**Background**

Many network rooms use open 19-inch racks with only two uprights. A long server held by its front ears alone bends them and hangs down at the back. Our distributors want a rail kit that supports one server, one rack unit high, in such a rack. Dealers also want it shown on two short lengths of upright, each three units high, about 50 sets a year.

**Goals**

- Carry an 18 kg server, its centre of mass 300 mm behind its front, and 1 kg of cables behind it, with a factor of 1.5 against yield.
- Sag no more than 2 mm at the server's rear.
- Mount the server with its front at the posts, or with the posts near its middle.
- Let the server be drawn out forwards. Half out and pushed sideways, it may press on the kit at a post with 250 N.
- Give the cables a support behind the server that adjusts by at least 50 mm front to back and leaves a third of its face open to the exhaust.
- Go in with common hand tools, and earth itself to the rack without separate wires.

**Constraints**

- Rack to EIA-310: opening 450.85 mm (never under 450); holes 465.1 mm apart across the rack, at mid-unit and 15.875 mm above and below; tapped M5 front and back. Posts are 76.2 to 152.4 mm deep, with edges rounded 1 mm.
- Server: 445 mm wide, 43.6 mm high, 600 mm deep. Its ears use the upper and lower front holes.
- Kit and server keep to one 44.45 mm unit under load, so that the units above and below can hold 43.6 mm panels or the same kit and server.
- Kit mass at most 1.8 kg, for the 2 kg parcel rate.
- Dry indoor use.
- 4,000 kits a year, at a making cost of 15 euros or less.

**Design reasoning**

**Under 3 mm on each side**

The rack's opening is 450.85 mm and the server is 445 mm wide, so each side has 2.9 mm, or 2.5 mm in the tightest rack. Telescopic slides need nearly 10 mm a side, so they are out, and they would strain the 15 euros too. A tray under the server fits, but 445 x 600 x 1.52 mm of steel weighs 3.2 kg against the 1.8 kg allowed. That leaves two fixed angles: a thin web beside the server and a ledge under each edge.

I make the rails from 1.52 mm steel, 449.4 mm over the webs. That leaves 0.7 mm to each post and 446.4 mm between the webs. No ordinary screw head fits inside, so every screw through a web is countersunk flush. A standard M5 countersunk head is deeper than this sheet and would strike the part behind. I buy screws with an undercut head, 8.4 mm across and 1.4 mm deep, which stays within 1.52 mm and lets the screw clamp the web.

Height is as tight. A 43.6 mm server and its ledge must share 44.45 mm, which leaves 0.85 mm for the ledge. Sheet that thin would bend nearly six times as far as 1.52 mm, since stiffness goes with thickness cubed. I keep 1.52 mm and drop the ledge 0.8 mm below the panel's edge, into the gap between panels. The server's top then clears a panel above by 0.13 mm; without the drop it would overlap it by 0.67 mm. The price is that the ledge passes the unit's lower line by 0.4 mm.

**A cantilever held by both faces of a post**

Each rail carries half the server, 18 x 9.81 / 2 = 88 N at 300 mm, or 26.5 N m. Half of the cables, 5 N at up to 735 mm, adds 3.6 N m. The sum, 30 N m, is what a 20.4 kg server gives alone, so I rate the kit at 20.4 kg without cables and size for 200 N on the two ledges. Half of the kit's own weight, 8 N at about 380 mm, brings it to 33 N m.

Holding the rail by the post's front only does not work: the server's ears need the upper and lower holes, and one screw in the middle hole cannot resist 33 N m. So the rail has an ear on the front face, with one flush screw, and a separate bracket reaches the back face. With the bracket's screws 111 mm behind the front, the bracket pushes up with 33 / 0.111, or about 300 N, and the ear holds down with 190 N. On a 152.4 mm post the screws stand 181 mm back, and the bracket's force falls to 180 N.

A fixed rear flange would suit one post depth. The post bracket instead has two slots over two rail screws, with 81 mm of travel. The rail offers screw pairs at 111, 143, 181 and 219 mm. The largest step is 38 mm, so the ranges overlap and any post from 18 to 206 mm deep can be gripped.

The bracket's bend is the hardest worked place. On a 76.2 mm post the 300 N acts 34.8 mm behind the post, giving 10.4 N m. The flange's lower edge bears on the post, 37.7 mm below the upper rack screw, which therefore pulls with 277 N. That pull lies 6.9 mm from the middle of the bracket's web. Spread over the upper half of the bend, 21.8 mm, in 1.9 mm sheet, it gives 277 x 6.9 / (21.8 x 1.9² / 6) = 146 MPa. S235 allows 235 / 1.5 = 157 MPa. In 1.52 mm sheet the same sum gives 234 MPa, right at yield, so this bracket alone is 1.9 mm. The whole kit in 1.9 mm would weigh about 2.1 kg.

Friction holds the slotted joint. At 3 N m an M5 screw clamps with about 3 / (0.2 x 0.005) = 3 kN, so two screws at a friction coefficient of 0.15 hold 900 N against the 300 N.

Aluminium would save mass but is about a third as stiff. I expect 0.8 mm of sag at the tail in steel, which would become 2.4 mm. Plain S235 with zinc also serves the cost better than stainless.

The rail is 611 mm long, so the whole server rests on it, and the ledge is 35 mm wide. The ledge starts 3.5 mm behind the post's face, with a 6 mm root that lies beside the 6.35 mm post flange. A sideways push is met there by the ledge's edge as well as by the thin web. Twelve 28 mm windows take 88 g out of each web; without them the kit would weigh 1.89 kg, over its limit.

**A cable bar that moves**

An open angle twists under a load on its ledge, so I tie the two tails together with the cable support. It is a second angle, 43.6 mm high with a 43.6 mm shelf, and has round holes and strap slots in both legs. The upright's openings total 8,270 mm² of a 482.6 x 43.6 mm face, or 39%.

Two slotted rear brackets carry the bar on four screws each, at 448 and 600 mm. With eight nuts slack, the brackets and the bar slide together from 626 to 691 mm behind the post's face, until screws meet slot ends. The bar's own screws stand 468 mm apart. At the rack's 465.1 mm, the nuts' 11.8 mm flanges would ride up the brackets' bend.

For posts near the server's middle, the post bracket turns to the front of the post and a short bracket takes the back, on the rails' pair at 372 mm. The post's back then lies 352 mm behind the ears, and its face 200 mm for a 152.4 mm post or 276 mm for a 76.2 mm one. The rear bracket, reversed, could take the back too, but the bar would then be fixed to the posts and lose its adjustment. The short bracket is 30 mm long and ends at 385 mm at most, so the bar still slides from 637 to 691 mm.

With the server half out there, its 88 N stands at the ears and puts 215 N on a post bracket held at 219 mm, or 287 N on one held at 257 mm. The rails have a pair at 257 mm for this: from the one at 219 mm, 57 mm ahead of a 76.2 mm post, the sum for the bend would give 172 MPa. With it the screws stand at most 51 mm ahead, on posts about 83 mm deep, and the sum gives 152 MPa. A 20.4 kg server half out would make that 172 MPa, over the 157 MPa allowed, so the rating must fall to 18 kg for this position or the post bracket become thicker. The 287 N acts at most 22 mm ahead and gives under 90 MPa. The short bracket takes 199 N at up to 21.5 mm, which gives 96 MPa in 1.52 mm sheet. In the front position the short brackets ride on the pair at 295 mm, and come off for posts over 174 mm deep.

**Making and fitting**

The rails are handed and long, so at 4,000 of each I punch them on a turret and bend them on a brake rather than pay for two large dies. That asks for one sheet thickness, countersinks two thirds of the sheet deep, and a relief where the ledge and ear bends meet. The cable bar goes the same way with one bend. All three brackets are symmetric about mid-height, so each serves left and right, and 8,000 a year of each can carry a stamping die. I expect the dies to come out near laser and brake on cost. The post bracket's rack holes lie 0.9 mm from its bend and are drilled after bending. Everything is zinc plated after forming, to cover the cut edges.

Bought parts are 18 flush screws M5 x 10, eight serrated pan heads M5 x 12 and 20 serrated flange nuts. Eight more pan heads and four more nuts lie loose in the box for the middle position: four screws for the short brackets, and four with nuts for the server's ears. The teeth and bare zinc make the earth path. The dealers' posts are aluminium channel, sawn, drilled, tapped and powder coated with the threads masked.

To fit a rail, screw its ear to the post, lay the post bracket against web and post, and drive the two rack screws. These come before the bracket's nuts, which would stand in a 6 mm driver's way. Then add the eight web screws, the short and rear brackets and the nuts; level the rail and tighten. With both rails in, screw on the cable bar, set its depth and slide in the server.

**What holds and what does not**

Strength: on 76.2 mm posts, 146 MPa against 157 MPa is close, and so is the 152 MPa in the middle position, so a load test must confirm them, in both mountings and with the server half out. Posts about 131 to 144 mm deep are why the rails have the screw pair at 181 mm: on the one at 219 mm, up to 88 mm behind the post, the same sum would give up to 185 MPa. The pair at 181 mm stands 50 mm behind a 131 mm post, and the sum gives 127 MPa. Sag: 0.8 mm expected at the tail and 1.1 mm at the ledge's edge against 2 mm, to be tested. Sideways 250 N at the post: to be tested, with the thinner ledge.

Grip on the post depths: met, 18 to 206 mm. Both mounting positions: met for the server, though in the middle one its ears are bolted to the rails' ears with extra screws. Cable adjustment: met, 65.6 mm at the front position and at least 54 mm in the middle one. Open face: met, 39%. Rack opening and server width: met, 449.4 mm over the webs in at least 450 mm, and 445 mm in 446.4 mm. Mass: met as drawn, 1.68 kg, and 1.71 kg with the loose screws and nuts, but to be checked again with the tether and the server's hold-down. Tools: met, a cross-head driver and an 8 mm socket. Earthing: resistance to be tested. Dry indoor use: met with 8 micrometres of zinc.

One unit under load: missed. The rail is 44.4 mm high, but its ledge lies 0.4 mm past the unit's lower line, only 0.05 mm above a panel below. Under load the tail sinks further, so over a full-height neighbour it must be set high first. Two kits in touching units leave 42.9 mm between ledges, too little for a 43.6 mm server. The ledge must become a thinner strip joined to the web, still wide enough to take the 250 N sideways push on its edge, since the web alone would yield. With the tail set high by what it sinks, the strip's thickness and the bow that remains in the rail must keep within the 44.45 - 43.6 = 0.85 mm left; its width, sag and cost have to be worked out.

Cost: not costed, so the 15 euros isn't shown; the kit must be priced at 4,000 a year, with the thinner ledge, the tether and the hold-down, before release. Plain steel, fixed rails, brackets common to both sides and one thread size serve it.

Two weak spots remain. The empty kit is soft sideways: I estimate that about 110 N at mid-length, or 45 N at the tail, starts to yield the relief by the ear, until a server braces the rails. I have yet to ask the distributors what push an empty kit must take; if it is more, the web by the relief must be strengthened. And nothing stops the server from being drawn right out, and it tips forward from about half out, so it takes two people. A steel tether from a rail's tail, which stays put when the bar is moved, to the server's rear must stop it before that point; its length and its hold on the server have to be worked out, within the 0.09 kg left. The ledges start 3.5 mm behind the post's face, so such a stop comes about 5 mm short of half out. Drawing out to half is therefore not met: a hold-down must also keep the server's rear on the ledges, so that the tether can let it reach half out. That part is still to be designed, within the same 0.09 kg.

I haven't yet drawn the thinner ledge, the tether or the hold-down in the model that follows, and all three hold up its release.

design.py (build123d, millimetres) builds the pieces and their assembly, and ends with product, the parts list, where each made piece names the folder of its shop programs. Its other words: bodies: what moves as one, the first standing still; joints: a tree, each at 0 in the pose drawn; after: joints that move first; holds_by: the pair that keeps a setting, or hand, or load; stops: copies that meet at the end of a range; order: each copy with the way it comes from, and how far; show: about six seconds of the product at work; stands: false if it is held, hung or bolted down; mounted: what a wall, door or bench holds; comes_out: pulls right out; carries: the load of its use; yearly: how many are made in a year; spec: the ratings, loads, sizes and flows of such a product.

FILE: design.py
"""1U fixed rail kit, flush mounted on two short lengths of a two-post 19-inch rack.

x runs across the rack, y = 0 is the posts' front face, and the rails stand out toward -y.
Left and right are as seen from the rear.
"""
from build123d import *


# Rack: EIA-310, 19 inch
U = 44.45
PANEL_W, PANEL_H = 482.6, 43.6
OPENING, HOLE_SPAN = 450.85, 465.1
HOLE_STEP = 15.875
UNIT_HOLES = (-HOLE_STEP, 0, HOLE_STEP)  # from the middle of a unit
OUTER_HOLES = UNIT_HOLES[::2]
RATED_KG = 20.4

# Fasteners; all are tightened to 3 N m
THREAD, PITCH = 5, 0.8
SCREW_L, FLUSH_L, TIP = 12, 10, 0.6
HEAD_D, HEAD_H, HEAD_SIDE = 9.5, 3.7, 1.6
FLUSH_D, FLUSH_H = 8.4, 1.4  # undercut countersunk head of 90 degrees
CROSS_L, CROSS_W, CROSS_DEPTH = 4.9, 1, 2.4
NUT_AF, NUT_H, NUT_TOP_D, NUT_FLANGE_D, NUT_FLANGE_T = 8, 5, 7.6, 11.8, 1
SLACK, NUT_OFF = 180, 9 * 360  # degrees that a nut is undone to free its bracket, and to come off

POST_UNITS = 3
POST_H = POST_UNITS * U
POST_D, POST_W = 76.2, 35
POST_WEB, POST_ROOT_R, POST_EDGE_R = 4.8, 4, 1
POST_FLANGE = 6.35  # a thread 1.27 diameters long
POST_HOLE_X = (HOLE_SPAN - OPENING) / 2
POST_HOLES = [(n - (POST_UNITS - 1) / 2) * U + z for n in range(POST_UNITS) for z in UNIT_HOLES]
MID_Z = POST_H / 2

# Sheet: thickness and inside bend radius
T, BEND_R = 1.52, 1.25  # 16 gauge
HEAVY_T, HEAVY_R = 1.9, 1.55  # 14 gauge for the post brackets, which carry the overhang
CORNER_R = 2

# Rail; places along it count from the post's front face
RAIL_SPAN = 449.4  # over both webs: passes the rack's opening, and leaves 446.4 for a chassis 445 wide
RAIL_L, LEDGE_W = 611, 35
LEDGE_DROP = 0.8
RAIL_H = PANEL_H + LEDGE_DROP
RAIL_FOOT = PANEL_H / 2 - RAIL_H
LEDGE_AT = 12
ROOT_AT, ROOT_W = 3.5, 6  # the ledge's root runs on to the post's front flange and braces the web sideways
FLARE_W = ROOT_W + LEDGE_AT - ROOT_AT  # at 45 degrees
RELIEF_W, RELIEF_H = 2, 3.6  # bend relief at the ledge's front end
WINDOW_D, WINDOW_FIRST, WINDOW_PITCH, WINDOW_COUNT = 28, 162, 38.1, 12
WINDOWS = [WINDOW_FIRST + n * WINDOW_PITCH for n in range(WINDOW_COUNT)]
ROW_GAP = 19
ROWS = (-ROW_GAP / 2, ROW_GAP / 2)  # countersunk holes and slots
SUNK_HOLE_D = 6.4
# The bracket screws move to any pair of these holes: the first four serve posts up to 205 deep, the last three a
# longer reach of the bar. Centre mounted, the post bracket lies in front of the post on the third, fourth or fifth
# pair, and the short bracket, which otherwise rides on the sixth, behind it on the seventh
POST_PAIR = 111
PAIRS = [POST_PAIR, *[WINDOW_FIRST + (n - 0.5) * WINDOW_PITCH for n in (0, 1, 2, 3, 4, 6, 8, 10, 11, 12)]]
SHORT_PAIR = PAIRS[5]
REAR_PAIRS = [PAIRS[7], PAIRS[10]]

# Ears of rails, brackets and bar: EIA-310 1U; slots and holes pass M5, M6, 10-32, 12-24 and 1/4 inch screws
EAR_W, EAR_HOLE_X = (PANEL_W - RAIL_SPAN) / 2, (HOLE_SPAN - RAIL_SPAN) / 2
EAR_SLOT_L, EAR_SLOT_W, EAR_SLOT_SPAN = 9, 7, 467.5  # under the screw heads
EAR_SLOT_X = (EAR_SLOT_SPAN - RAIL_SPAN) / 2

# Brackets; slots count from the flange's outer face
SLOT_W = 5.5
POST_BRACKET_L, POST_SLOTS = 102, [(10, 96)]
REAR_BRACKET_L, REAR_SLOTS = 252, [(23, 124), (145, 246)]
SHORT_BRACKET_L, SHORT_SLOTS = 30, [(14, 24)]
SHORT_AT = SHORT_PAIR - sum(SHORT_SLOTS[0]) / 2  # from the post's front face to the short bracket's flange
DEPTH = 652  # from the post's front face to the cable bar, as set
DEPTH_IN = DEPTH - REAR_PAIRS[1] - REAR_SLOTS[0][0] - THREAD / 2
DEPTH_OUT = REAR_SLOTS[1][1] - THREAD / 2 - (DEPTH - REAR_PAIRS[0])

# Cable bar; places on both legs count from the heel
SHELF_L, SHELF_W, SHELF_R = 448, 43.6, 6
NOTCH_LOW, NOTCH_HIGH, NOTCH_FLAT, NOTCH_R = 4, 12.5, 4.5, 1
BAR_PITCH, BAR_HALF_COUNT = 40.6, 5
BAR_PLACES = range(-BAR_HALF_COUNT, BAR_HALF_COUNT + 1)
STRAP_XS = [n * BAR_PITCH for n in BAR_PLACES if n % BAR_HALF_COUNT == 0]
BIG_XS = [n * BAR_PITCH for n in BAR_PLACES if n % BAR_HALF_COUNT]
BIG_D, BIG_AT = 31.8, 22.5
SMALL_D, SMALL_AT = 25.4, 19.5
STRAP_L, STRAP_W, STRAP_R, STRAP_AT = 28, 4.8, 1.5, 38
BAR_SCREW_SPAN = 468
BAR_SCREWS = UNIT_HOLES[1:]


def angle(leg_x, leg_y, t=T, r=BEND_R):
    """Section of a bent sheet, with its heel at the origin."""
    with BuildSketch() as section:
        Polygon((0, 0), (leg_x, 0), (leg_x, t), (t, t), (t, leg_y), (0, leg_y), align=None)
        fillet(section.vertices().sort_by_distance((t, t, 0))[0], r)
        fillet(section.vertices().sort_by_distance((0, 0, 0))[0], r + t)
    return section.sketch


def ear_slots(heights):
    """The rack slots of an ear, with the web's outer face at x = 0."""
    with BuildSketch() as slots:
        with Locations([(EAR_SLOT_X, z) for z in heights]):
            SlotOverall(EAR_SLOT_L, EAR_SLOT_W)
    return slots.sketch


def make_right_rail():
    """Origin: on the web's outer face, at the post's front face and the middle of the unit."""
    with BuildPart() as rail:
        # web and ledge
        with BuildSketch(Plane((0, -RAIL_L, RAIL_FOOT), x_dir=(-1, 0, 0), z_dir=(0, 1, 0))):
            add(angle(LEDGE_W, RAIL_H))
        extrude(amount=RAIL_L - ROOT_AT)
        with BuildSketch(Plane.XY.offset(RAIL_FOOT)):
            Polygon((-ROOT_W, -ROOT_AT), (-LEDGE_W, -ROOT_AT), (-LEDGE_W, -LEDGE_AT), (-FLARE_W, -LEDGE_AT), align=None)
        extrude(amount=T, mode=Mode.SUBTRACT)
        # the ear lies in front of the post
        with BuildSketch(Plane((-T, T, PANEL_H / 2), x_dir=(1, 0, 0), z_dir=(0, 0, -1))):
            add(angle(EAR_W + T, ROOT_AT + T))
        extrude(amount=PANEL_H)
        # bend relief and windows
        with BuildSketch(Plane.YZ):
            with Locations((RELIEF_W / 2 - ROOT_AT, RAIL_FOOT)):
                SlotOverall(2 * RELIEF_H, RELIEF_W, rotation=90)
            with Locations([(-at, 0) for at in WINDOWS]):
                Circle(WINDOW_D / 2)
        extrude(amount=-T, mode=Mode.SUBTRACT)
        ear_corners = rail.edges().filter_by(Axis.Y).group_by(Axis.X)[-1]
        ledge_corners = rail.edges().filter_by(Axis.Z).group_by(Axis.X)[0]
        web_corner = rail.edges().filter_by(Axis.X).group_by(Axis.Y)[0].sort_by(Axis.Z)[-1]
        fillet([*ear_corners, *ledge_corners, web_corner], CORNER_R)
        # the ear's own screw lies flush in the middle hole; the chassis' ear seats on it and takes the outer two
        with BuildSketch(Plane.XZ):
            add(ear_slots(OUTER_HOLES))
        extrude(amount=-T, mode=Mode.SUBTRACT)
        with Locations(Plane((EAR_HOLE_X, T, 0), z_dir=(0, 1, 0)), *[Plane((-T, -at, z), z_dir=(-1, 0, 0)) for at in PAIRS for z in ROWS]):
            CounterSinkHole(SUNK_HOLE_D / 2, FLUSH_D / 2, T, counter_sink_angle=90)
    return rail.part


def make_left_rail():
    return mirror(make_right_rail(), Plane.YZ)


def bracket(length, slots, t, r):
    """A slotted angle that serves on either side. Origin: the middle of its heel."""
    with BuildPart() as part:
        with BuildSketch():
            add(angle(EAR_W, length, t, r))
        extrude(amount=PANEL_H / 2, both=True)
        flange_corners = part.edges().filter_by(Axis.Y).group_by(Axis.X)[-1]
        tail_corners = part.edges().filter_by(Axis.X).group_by(Axis.Y)[-1]
        fillet([*flange_corners, *tail_corners], CORNER_R)
        with BuildSketch(Plane.YZ):
            for start, end in slots:
                with Locations([((start + end) / 2, z) for z in ROWS]):
                    SlotOverall(end - start, SLOT_W)
        extrude(amount=t, mode=Mode.SUBTRACT)
    return part.part


def make_post_bracket():
    with BuildPart() as part:
        add(bracket(POST_BRACKET_L, POST_SLOTS, HEAVY_T, HEAVY_R))
        # rack holes, drilled after bending
        with BuildSketch(Plane.XZ):
            with Locations([(EAR_HOLE_X, z) for z in UNIT_HOLES]):
                Circle(EAR_SLOT_W / 2)
        extrude(amount=-HEAVY_T, mode=Mode.SUBTRACT)
    return part.part


def make_rear_bracket(length=REAR_BRACKET_L, slots=REAR_SLOTS):
    with BuildPart() as part:
        add(bracket(length, slots, T, BEND_R))
        with BuildSketch(Plane.XZ):
            add(ear_slots(UNIT_HOLES))
        extrude(amount=-T, mode=Mode.SUBTRACT)
    return part.part


def make_short_bracket():
    """Takes the post's back when the posts stand near the server's middle."""
    return make_rear_bracket(SHORT_BRACKET_L, SHORT_SLOTS)


def make_cable_bar():
    """Origin: the middle of the heel. The upright stands along z, the shelf points to -y."""
    with BuildPart() as bar:
        with BuildSketch(Plane((0, 0, 0), x_dir=(0, -1, 0), z_dir=(-1, 0, 0))):
            add(angle(SHELF_W, PANEL_H))
        extrude(amount=SHELF_L / 2, both=True)
        fillet(bar.edges().filter_by(Axis.Z).group_by(Axis.Y)[0], SHELF_R)
        # ears, cut away underneath
        with BuildSketch(Plane.XZ) as ears:
            Polygon((SHELF_L / 2, NOTCH_LOW), (SHELF_L / 2 + NOTCH_FLAT, NOTCH_LOW), (PANEL_W / 2, NOTCH_HIGH),
                    (PANEL_W / 2, PANEL_H), (SHELF_L / 2, PANEL_H), align=None)
            fillet(ears.vertices().filter_by(lambda v: v.X > SHELF_L / 2 + T), CORNER_R)
            with Locations((RAIL_SPAN / 2, PANEL_H / 2)):
                add(ear_slots(BAR_SCREWS), mode=Mode.SUBTRACT)
            mirror(about=Plane.YZ)
        extrude(amount=T)
        roots = [bar.edges().filter_by(Axis.Y).sort_by_distance((side * SHELF_L / 2, -T / 2, NOTCH_LOW))[0] for side in (-1, 1)]
        fillet(roots, NOTCH_R)
        # the same holes and strap slots in both legs
        with BuildSketch(Plane.XZ, Plane.XY.rotated((0, 0, 180))):
            with Locations([(x, BIG_AT) for x in BIG_XS]):
                Circle(BIG_D / 2)
            with Locations([(x, SMALL_AT) for x in STRAP_XS]):
                Circle(SMALL_D / 2)
            with Locations([(x, STRAP_AT) for x in STRAP_XS]):
                RectangleRounded(STRAP_L, STRAP_W, STRAP_R)
        extrude(amount=T, mode=Mode.SUBTRACT)
    return bar.part


def make_post():
    """A display length of the rack's upright. Origin: the middle, between the flanges' tips."""
    with BuildPart() as post:
        with BuildSketch() as section:
            Rectangle(POST_W, POST_D, align=(Align.MIN, Align.CENTER))
            Rectangle(POST_W - POST_WEB, POST_D - 2 * POST_FLANGE, align=(Align.MIN, Align.CENTER), mode=Mode.SUBTRACT)
            fillet(section.vertices().group_by(Axis.X)[1], POST_ROOT_R)
            # the rounded tips clear the bend of the rail's ear
            tips, *_, heels = section.vertices().group_by(Axis.X)
            fillet([*tips, *heels], POST_EDGE_R)
        extrude(amount=POST_H / 2, both=True)
        # EIA-310 holes, tapped in both flanges
        with BuildSketch(Plane.XZ):
            with Locations([(POST_HOLE_X, z) for z in POST_HOLES]):
                Circle(THREAD / 2)
        extrude(amount=POST_D / 2, both=True, mode=Mode.SUBTRACT)
    return post.part


def cross_recess(top):
    """Phillips recess in a head that ends at z = top."""
    with BuildPart() as recess:
        with BuildSketch(Plane.XZ, Plane.YZ):
            Polygon((-CROSS_L / 2, top), (-CROSS_W, top - CROSS_DEPTH), (CROSS_W, top - CROSS_DEPTH), (CROSS_L / 2, top), align=None)
        extrude(amount=CROSS_W / 2, both=True)
    return recess.part


def make_flush_screw():
    """Countersunk screw with an undercut head, for thin sheet. Origin: the top of the head."""
    with BuildPart() as screw:
        with BuildSketch(Plane.XZ):
            Polygon((0, 0), (0, -FLUSH_L), (THREAD / 2 - TIP, -FLUSH_L), (THREAD / 2, TIP - FLUSH_L),
                    (THREAD / 2, -FLUSH_H), (FLUSH_D / 2 - FLUSH_H, -FLUSH_H), (FLUSH_D / 2, 0), align=None)
        revolve()
        add(cross_recess(0), mode=Mode.SUBTRACT)
    return screw.part


def make_screw():
    """Pan head bonding screw, to the sizes of ISO 7045: its teeth and the post's bare thread earth the kit to the rack."""
    # the teeth under its head are left out
    with BuildPart() as screw:
        with BuildSketch(Plane.XZ):
            with BuildLine():
                Polyline((0, HEAD_H), (0, -SCREW_L), (THREAD / 2 - TIP, -SCREW_L), (THREAD / 2, TIP - SCREW_L),
                         (THREAD / 2, 0), (HEAD_D / 2, 0), (HEAD_D / 2, HEAD_SIDE))
                RadiusArc((HEAD_D / 2, HEAD_SIDE), (HEAD_D / 2 - (HEAD_H - HEAD_SIDE), HEAD_H), HEAD_SIDE - HEAD_H)
                Line((HEAD_D / 2 - (HEAD_H - HEAD_SIDE), HEAD_H), (0, HEAD_H))
            make_face()
        revolve()
        add(cross_recess(HEAD_H), mode=Mode.SUBTRACT)
    return screw.part


def make_nut():
    """DIN 6923 serrated flange nut."""
    # the teeth under its flange are left out
    up = (Align.CENTER, Align.CENTER, Align.MIN)
    with BuildPart() as nut:
        with BuildSketch():
            RegularPolygon(NUT_AF / 2, 6, major_radius=False)
        extrude(amount=NUT_H)
        Cone(NUT_TOP_D / 2 + 2 * NUT_H, NUT_TOP_D / 2, NUT_H, align=up, mode=Mode.INTERSECT)
        Cylinder(NUT_FLANGE_D / 2, NUT_FLANGE_T, align=up)
        with Locations((0, 0, NUT_FLANGE_T)):
            Cone(NUT_FLANGE_D / 2, NUT_TOP_D / 2, NUT_FLANGE_T, align=up)
        Cylinder(THREAD / 2, NUT_H, align=up, mode=Mode.SUBTRACT)
    return nut.part


SIDES = (-1, 1)  # left, right
WEB_X = RAIL_SPAN / 2
CLAMP_SEATS = [(side, -at, MID_Z + z, HEAVY_T if at == POST_PAIR else T) for side in SIDES for at in (POST_PAIR, *REAR_PAIRS, SHORT_PAIR) for z in ROWS]
RACK_SEATS = [(side * HOLE_SPAN / 2, MID_Z + z) for side in SIDES for z in OUTER_HOLES]
BAR_SEATS = [(side * BAR_SCREW_SPAN / 2, MID_Z + z) for side in SIDES for z in BAR_SCREWS]

if __name__ == "__main__":
    post, post_bracket, rear_bracket, short_bracket = make_post(), make_post_bracket(), make_rear_bracket(), make_short_bracket()
    flush_screw, screw, nut = make_flush_screw(), make_screw(), make_nut()
    to_front, to_rear = Rot(-90, 0, 0), Rot(90, 0, 0)
    assembly = Compound(children=[
        Pos(-OPENING / 2, -POST_D / 2, MID_Z) * Rot(0, 0, 180) * post,  # Post-1
        Pos(OPENING / 2, -POST_D / 2, MID_Z) * post,  # Post-2
        Pos(-WEB_X, 0, MID_Z) * make_left_rail(),  # Left rail-1
        Pos(WEB_X, 0, MID_Z) * make_right_rail(),  # Right rail-1
        Pos(-WEB_X, -POST_D, MID_Z) * Rot(0, 0, 180) * post_bracket,  # Post bracket-1
        Pos(WEB_X, -POST_D, MID_Z) * Rot(180, 0, 0) * post_bracket,  # Post bracket-2
        Pos(-WEB_X, -DEPTH, MID_Z) * Rot(0, 180, 0) * rear_bracket,  # Rear bracket-1
        Pos(WEB_X, -DEPTH, MID_Z) * rear_bracket,  # Rear bracket-2
        Pos(-WEB_X, -SHORT_AT, MID_Z) * Rot(0, 0, 180) * short_bracket,  # Short bracket-1
        Pos(WEB_X, -SHORT_AT, MID_Z) * Rot(180, 0, 0) * short_bracket,  # Short bracket-2
        Pos(0, -DEPTH, MID_Z - PANEL_H / 2) * make_cable_bar(),  # Cable bar-1
        *[Pos(side * (WEB_X - T), y, z) * Rot(0, -side * 90, 0) * flush_screw for side, y, z, t in CLAMP_SEATS],  # Bracket screw
        *[Pos(side * (WEB_X + t), y, z) * Rot(0, side * 90, 0) * nut for side, y, z, t in CLAMP_SEATS],  # Flange nut
        *[Pos(x, T - DEPTH, z) * to_front * nut for x, z in BAR_SEATS],  # Flange nut
        *[Pos(side * HOLE_SPAN / 2, T, MID_Z) * to_front * flush_screw for side in SIDES],  # Ear screw
        *[Pos(x, -POST_D - HEAVY_T, z) * to_rear * screw for x, z in RACK_SEATS],  # Rack screw
        *[Pos(x, -DEPTH - T, z) * to_rear * screw for x, z in BAR_SEATS],  # Bar screw
    ])


def copies(piece, numbers):
    return [f"{piece}-{n}" for n in numbers]


def male(start, end):
    return [{"male": True, "d": THREAD, "pitch": PITCH, "from": [0, 0, -start], "to": [0, 0, -end]}]


def rail_steps(side, rail, n):
    """Screws one rail to post n, and fits its three brackets."""
    clamps = range(8 * n - 7, 8 * n + 1)
    outside, inside = [side, 0, 0], [-side, 0, 0]
    return [
        {"put": [f"{rail}-1"], "from": inside, "travel": 40},
        {"put": [f"Ear screw-{n}"], "from": [0, 1, 0], "travel": 20},
        {"put": [f"Post bracket-{n}"], "from": outside, "travel": 45},
        {"put": copies("Rack screw", (2 * n - 1, 2 * n)), "from": [0, -1, 0], "travel": 16},
        {"put": copies("Bracket screw", clamps), "from": inside, "travel": 15},
        {"put": [f"Short bracket-{n}"], "from": outside, "travel": 20},
        {"put": [f"Rear bracket-{n}"], "from": outside, "travel": 20},
        {"put": copies("Flange nut", clamps), "from": outside, "travel": 15},
    ]


CLAMPS = {n: (side, y, z) for n, (side, y, z, t) in enumerate(CLAMP_SEATS, 1) if -y in REAR_PAIRS}  # the screws and nuts that hold the depth
SLACKENED = {f"nut {n}": SLACK for n in CLAMPS}
BAR_NUTS = copies("Flange nut", range(len(CLAMP_SEATS) + 1, len(CLAMP_SEATS) + len(BAR_SEATS) + 1))
BAR_BOLTS = copies("Bar screw", range(1, len(BAR_SEATS) + 1))
SHEET = {"material": "mild steel S235", "finish": "zinc steel"}
FASTENER = {"material": "steel, class 8.8", "finish": "zinc steel"}
FLUSH_SCREW = {"bought": f"countersunk screw M{THREAD}x{FLUSH_L}, undercut head {FLUSH_D} x {FLUSH_H}, cross recess, zinc plated",
               **FASTENER, "grams": 1.5, "threads": male(FLUSH_H, FLUSH_L)}
PAN_SCREW = {"bought": f"pan head bonding screw M{THREAD}x{SCREW_L}, serrated under the head, cross recess, zinc plated",
             **FASTENER, "grams": 3.2, "threads": male(0, SCREW_L)}

product = {
    "name": "1U two-post rack rail kit",
    "yearly": 4000,
    "pieces": {
        "Left rail": {"folder": "left_rail", **SHEET},
        "Right rail": {"folder": "right_rail", **SHEET},
        "Post bracket": {"folder": "post_bracket", **SHEET},
        "Rear bracket": {"folder": "rear_bracket", **SHEET},
        "Short bracket": {"folder": "short_bracket", **SHEET},
        "Cable bar": {"folder": "cable_bar", **SHEET},
        # the posts are powder coated display pieces, and far fewer are made than kits
        "Post": {"folder": "post", "material": "aluminium 6061-T6", "finish": "#2f587e paint",
                 "threads": [{"male": False, "d": THREAD, "pitch": PITCH, "from": [POST_HOLE_X, side * POST_D / 2, z],
                              "to": [POST_HOLE_X, side * (POST_D / 2 - POST_FLANGE), z]} for side in SIDES for z in POST_HOLES]},
        "Bracket screw": FLUSH_SCREW,
        "Ear screw": FLUSH_SCREW,
        "Rack screw": PAN_SCREW,
        "Bar screw": PAN_SCREW,
        "Flange nut": {"bought": "serrated flange nut M5, class 8, zinc plated, DIN 6923", "material": "steel, class 8", "finish": "zinc steel",
                       "grams": 2.1, "threads": [{"male": False, "d": THREAD, "pitch": PITCH, "from": [0, 0, 0], "to": [0, 0, NUT_H]}]},
    },

    # with their nuts slack and rack screws out, the post brackets slide too; screwed to the posts, they count as frame
    "bodies": {
        "frame": ["Post-1", "Post-2", "Left rail-1", "Right rail-1"],
        "tail": ["Rear bracket-1", "Rear bracket-2", "Cable bar-1", *BAR_BOLTS, *BAR_NUTS],
        **{f"screw {n}": [f"Bracket screw-{n}"] for n in CLAMPS},
        **{f"nut {n}": [f"Flange nut-{n}"] for n in CLAMPS},
    },
    "joints": [
        # a slack screw can turn in its countersink; once snug, the cone holds it against its nut
        *[{"name": f"screw {n}", "type": "hinge", "on": "frame", "moves": f"screw {n}", "at": [side * WEB_X, y, z], "axis": [side, 0, 0]}
          for n, (side, y, z) in CLAMPS.items()],
        *[{"name": f"nut {n}", "type": "screw", "on": f"screw {n}", "moves": f"nut {n}", "at": [side * (WEB_X + T), y, z], "axis": [side, 0, 0],
           "pitch": PITCH, "range": [0, NUT_OFF], "comes_out": True} for n, (side, y, z) in CLAMPS.items()],
        # all eight nuts hold the depth; one is named
        {"name": "depth", "type": "slide", "on": "frame", "moves": "tail", "at": [0, -REAR_PAIRS[1], MID_Z], "axis": [0, -1, 0],
         "range": [-DEPTH_IN, DEPTH_OUT], "after": SLACKENED, "holds_by": ["Flange nut-3", "Rear bracket-1"]},
    ],
    "stops": [
        # four screws meet their slots' ends at each stop; one is named
        {"joint": "depth", "at": -DEPTH_IN, "between": ["Rear bracket-1", "Bracket screw-5"]},
        {"joint": "depth", "at": DEPTH_OUT, "between": ["Rear bracket-1", "Bracket screw-3"]},
        *[{"joint": f"nut {n}", "at": 0, "between": [f"Flange nut-{n}", "Rear bracket-1" if side < 0 else "Rear bracket-2"]} for n, (side, y, z) in CLAMPS.items()],
    ],
    "order": [
        {"put": ["Post-1", "Post-2"]},
        *rail_steps(-1, "Left rail", 1),
        *rail_steps(1, "Right rail", 2),
        {"put": ["Cable bar-1"], "from": [0, -1, 0], "travel": 30},
        {"put": BAR_BOLTS, "from": [0, -1, 0], "travel": 20},
        {"put": BAR_NUTS, "from": [0, 1, 0], "travel": 15},
    ],

    "show": [
        {"move": SLACKENED, "seconds": 1},
        {"move": {"depth": DEPTH_OUT}, "seconds": 1.2},
        {"move": {"depth": -DEPTH_IN}, "seconds": 1.8},
        {"move": {"depth": 0}, "seconds": 1},
        {"move": dict.fromkeys(SLACKENED, 0), "seconds": 1},
    ],
    # the chassis lies on the ledges; its own screws, through the outer slots of the rails' ears, keep it in
    "carries": [{"on": ["Left rail-1", "Right rail-1"], "newtons": round(RATED_KG * 9.81)}],
    "stands": False,
    "mounted": ["Post-1", "Post-2"],
    "spec": {
        "mates": [["Left rail-1", "rack 19 rail"], ["Right rail-1", "rack 19 rail"]],
        "rated_kg": RATED_KG,
        # a chassis that is drawn out and pushed sideways bears on a web between the post's flanges
        "loads": [{"on": "Right rail-1", "newtons": 250, "way": [1, 0, 0], "at": [WEB_X - T, -POST_D / 2, MID_Z]}],
        # as drawn, with the two posts; the kit alone is 1U high and weighs 1680
        "grams": 2210,
        "size": [OPENING + 2 * POST_W, T + DEPTH + SHELF_W, POST_H],
    },
}
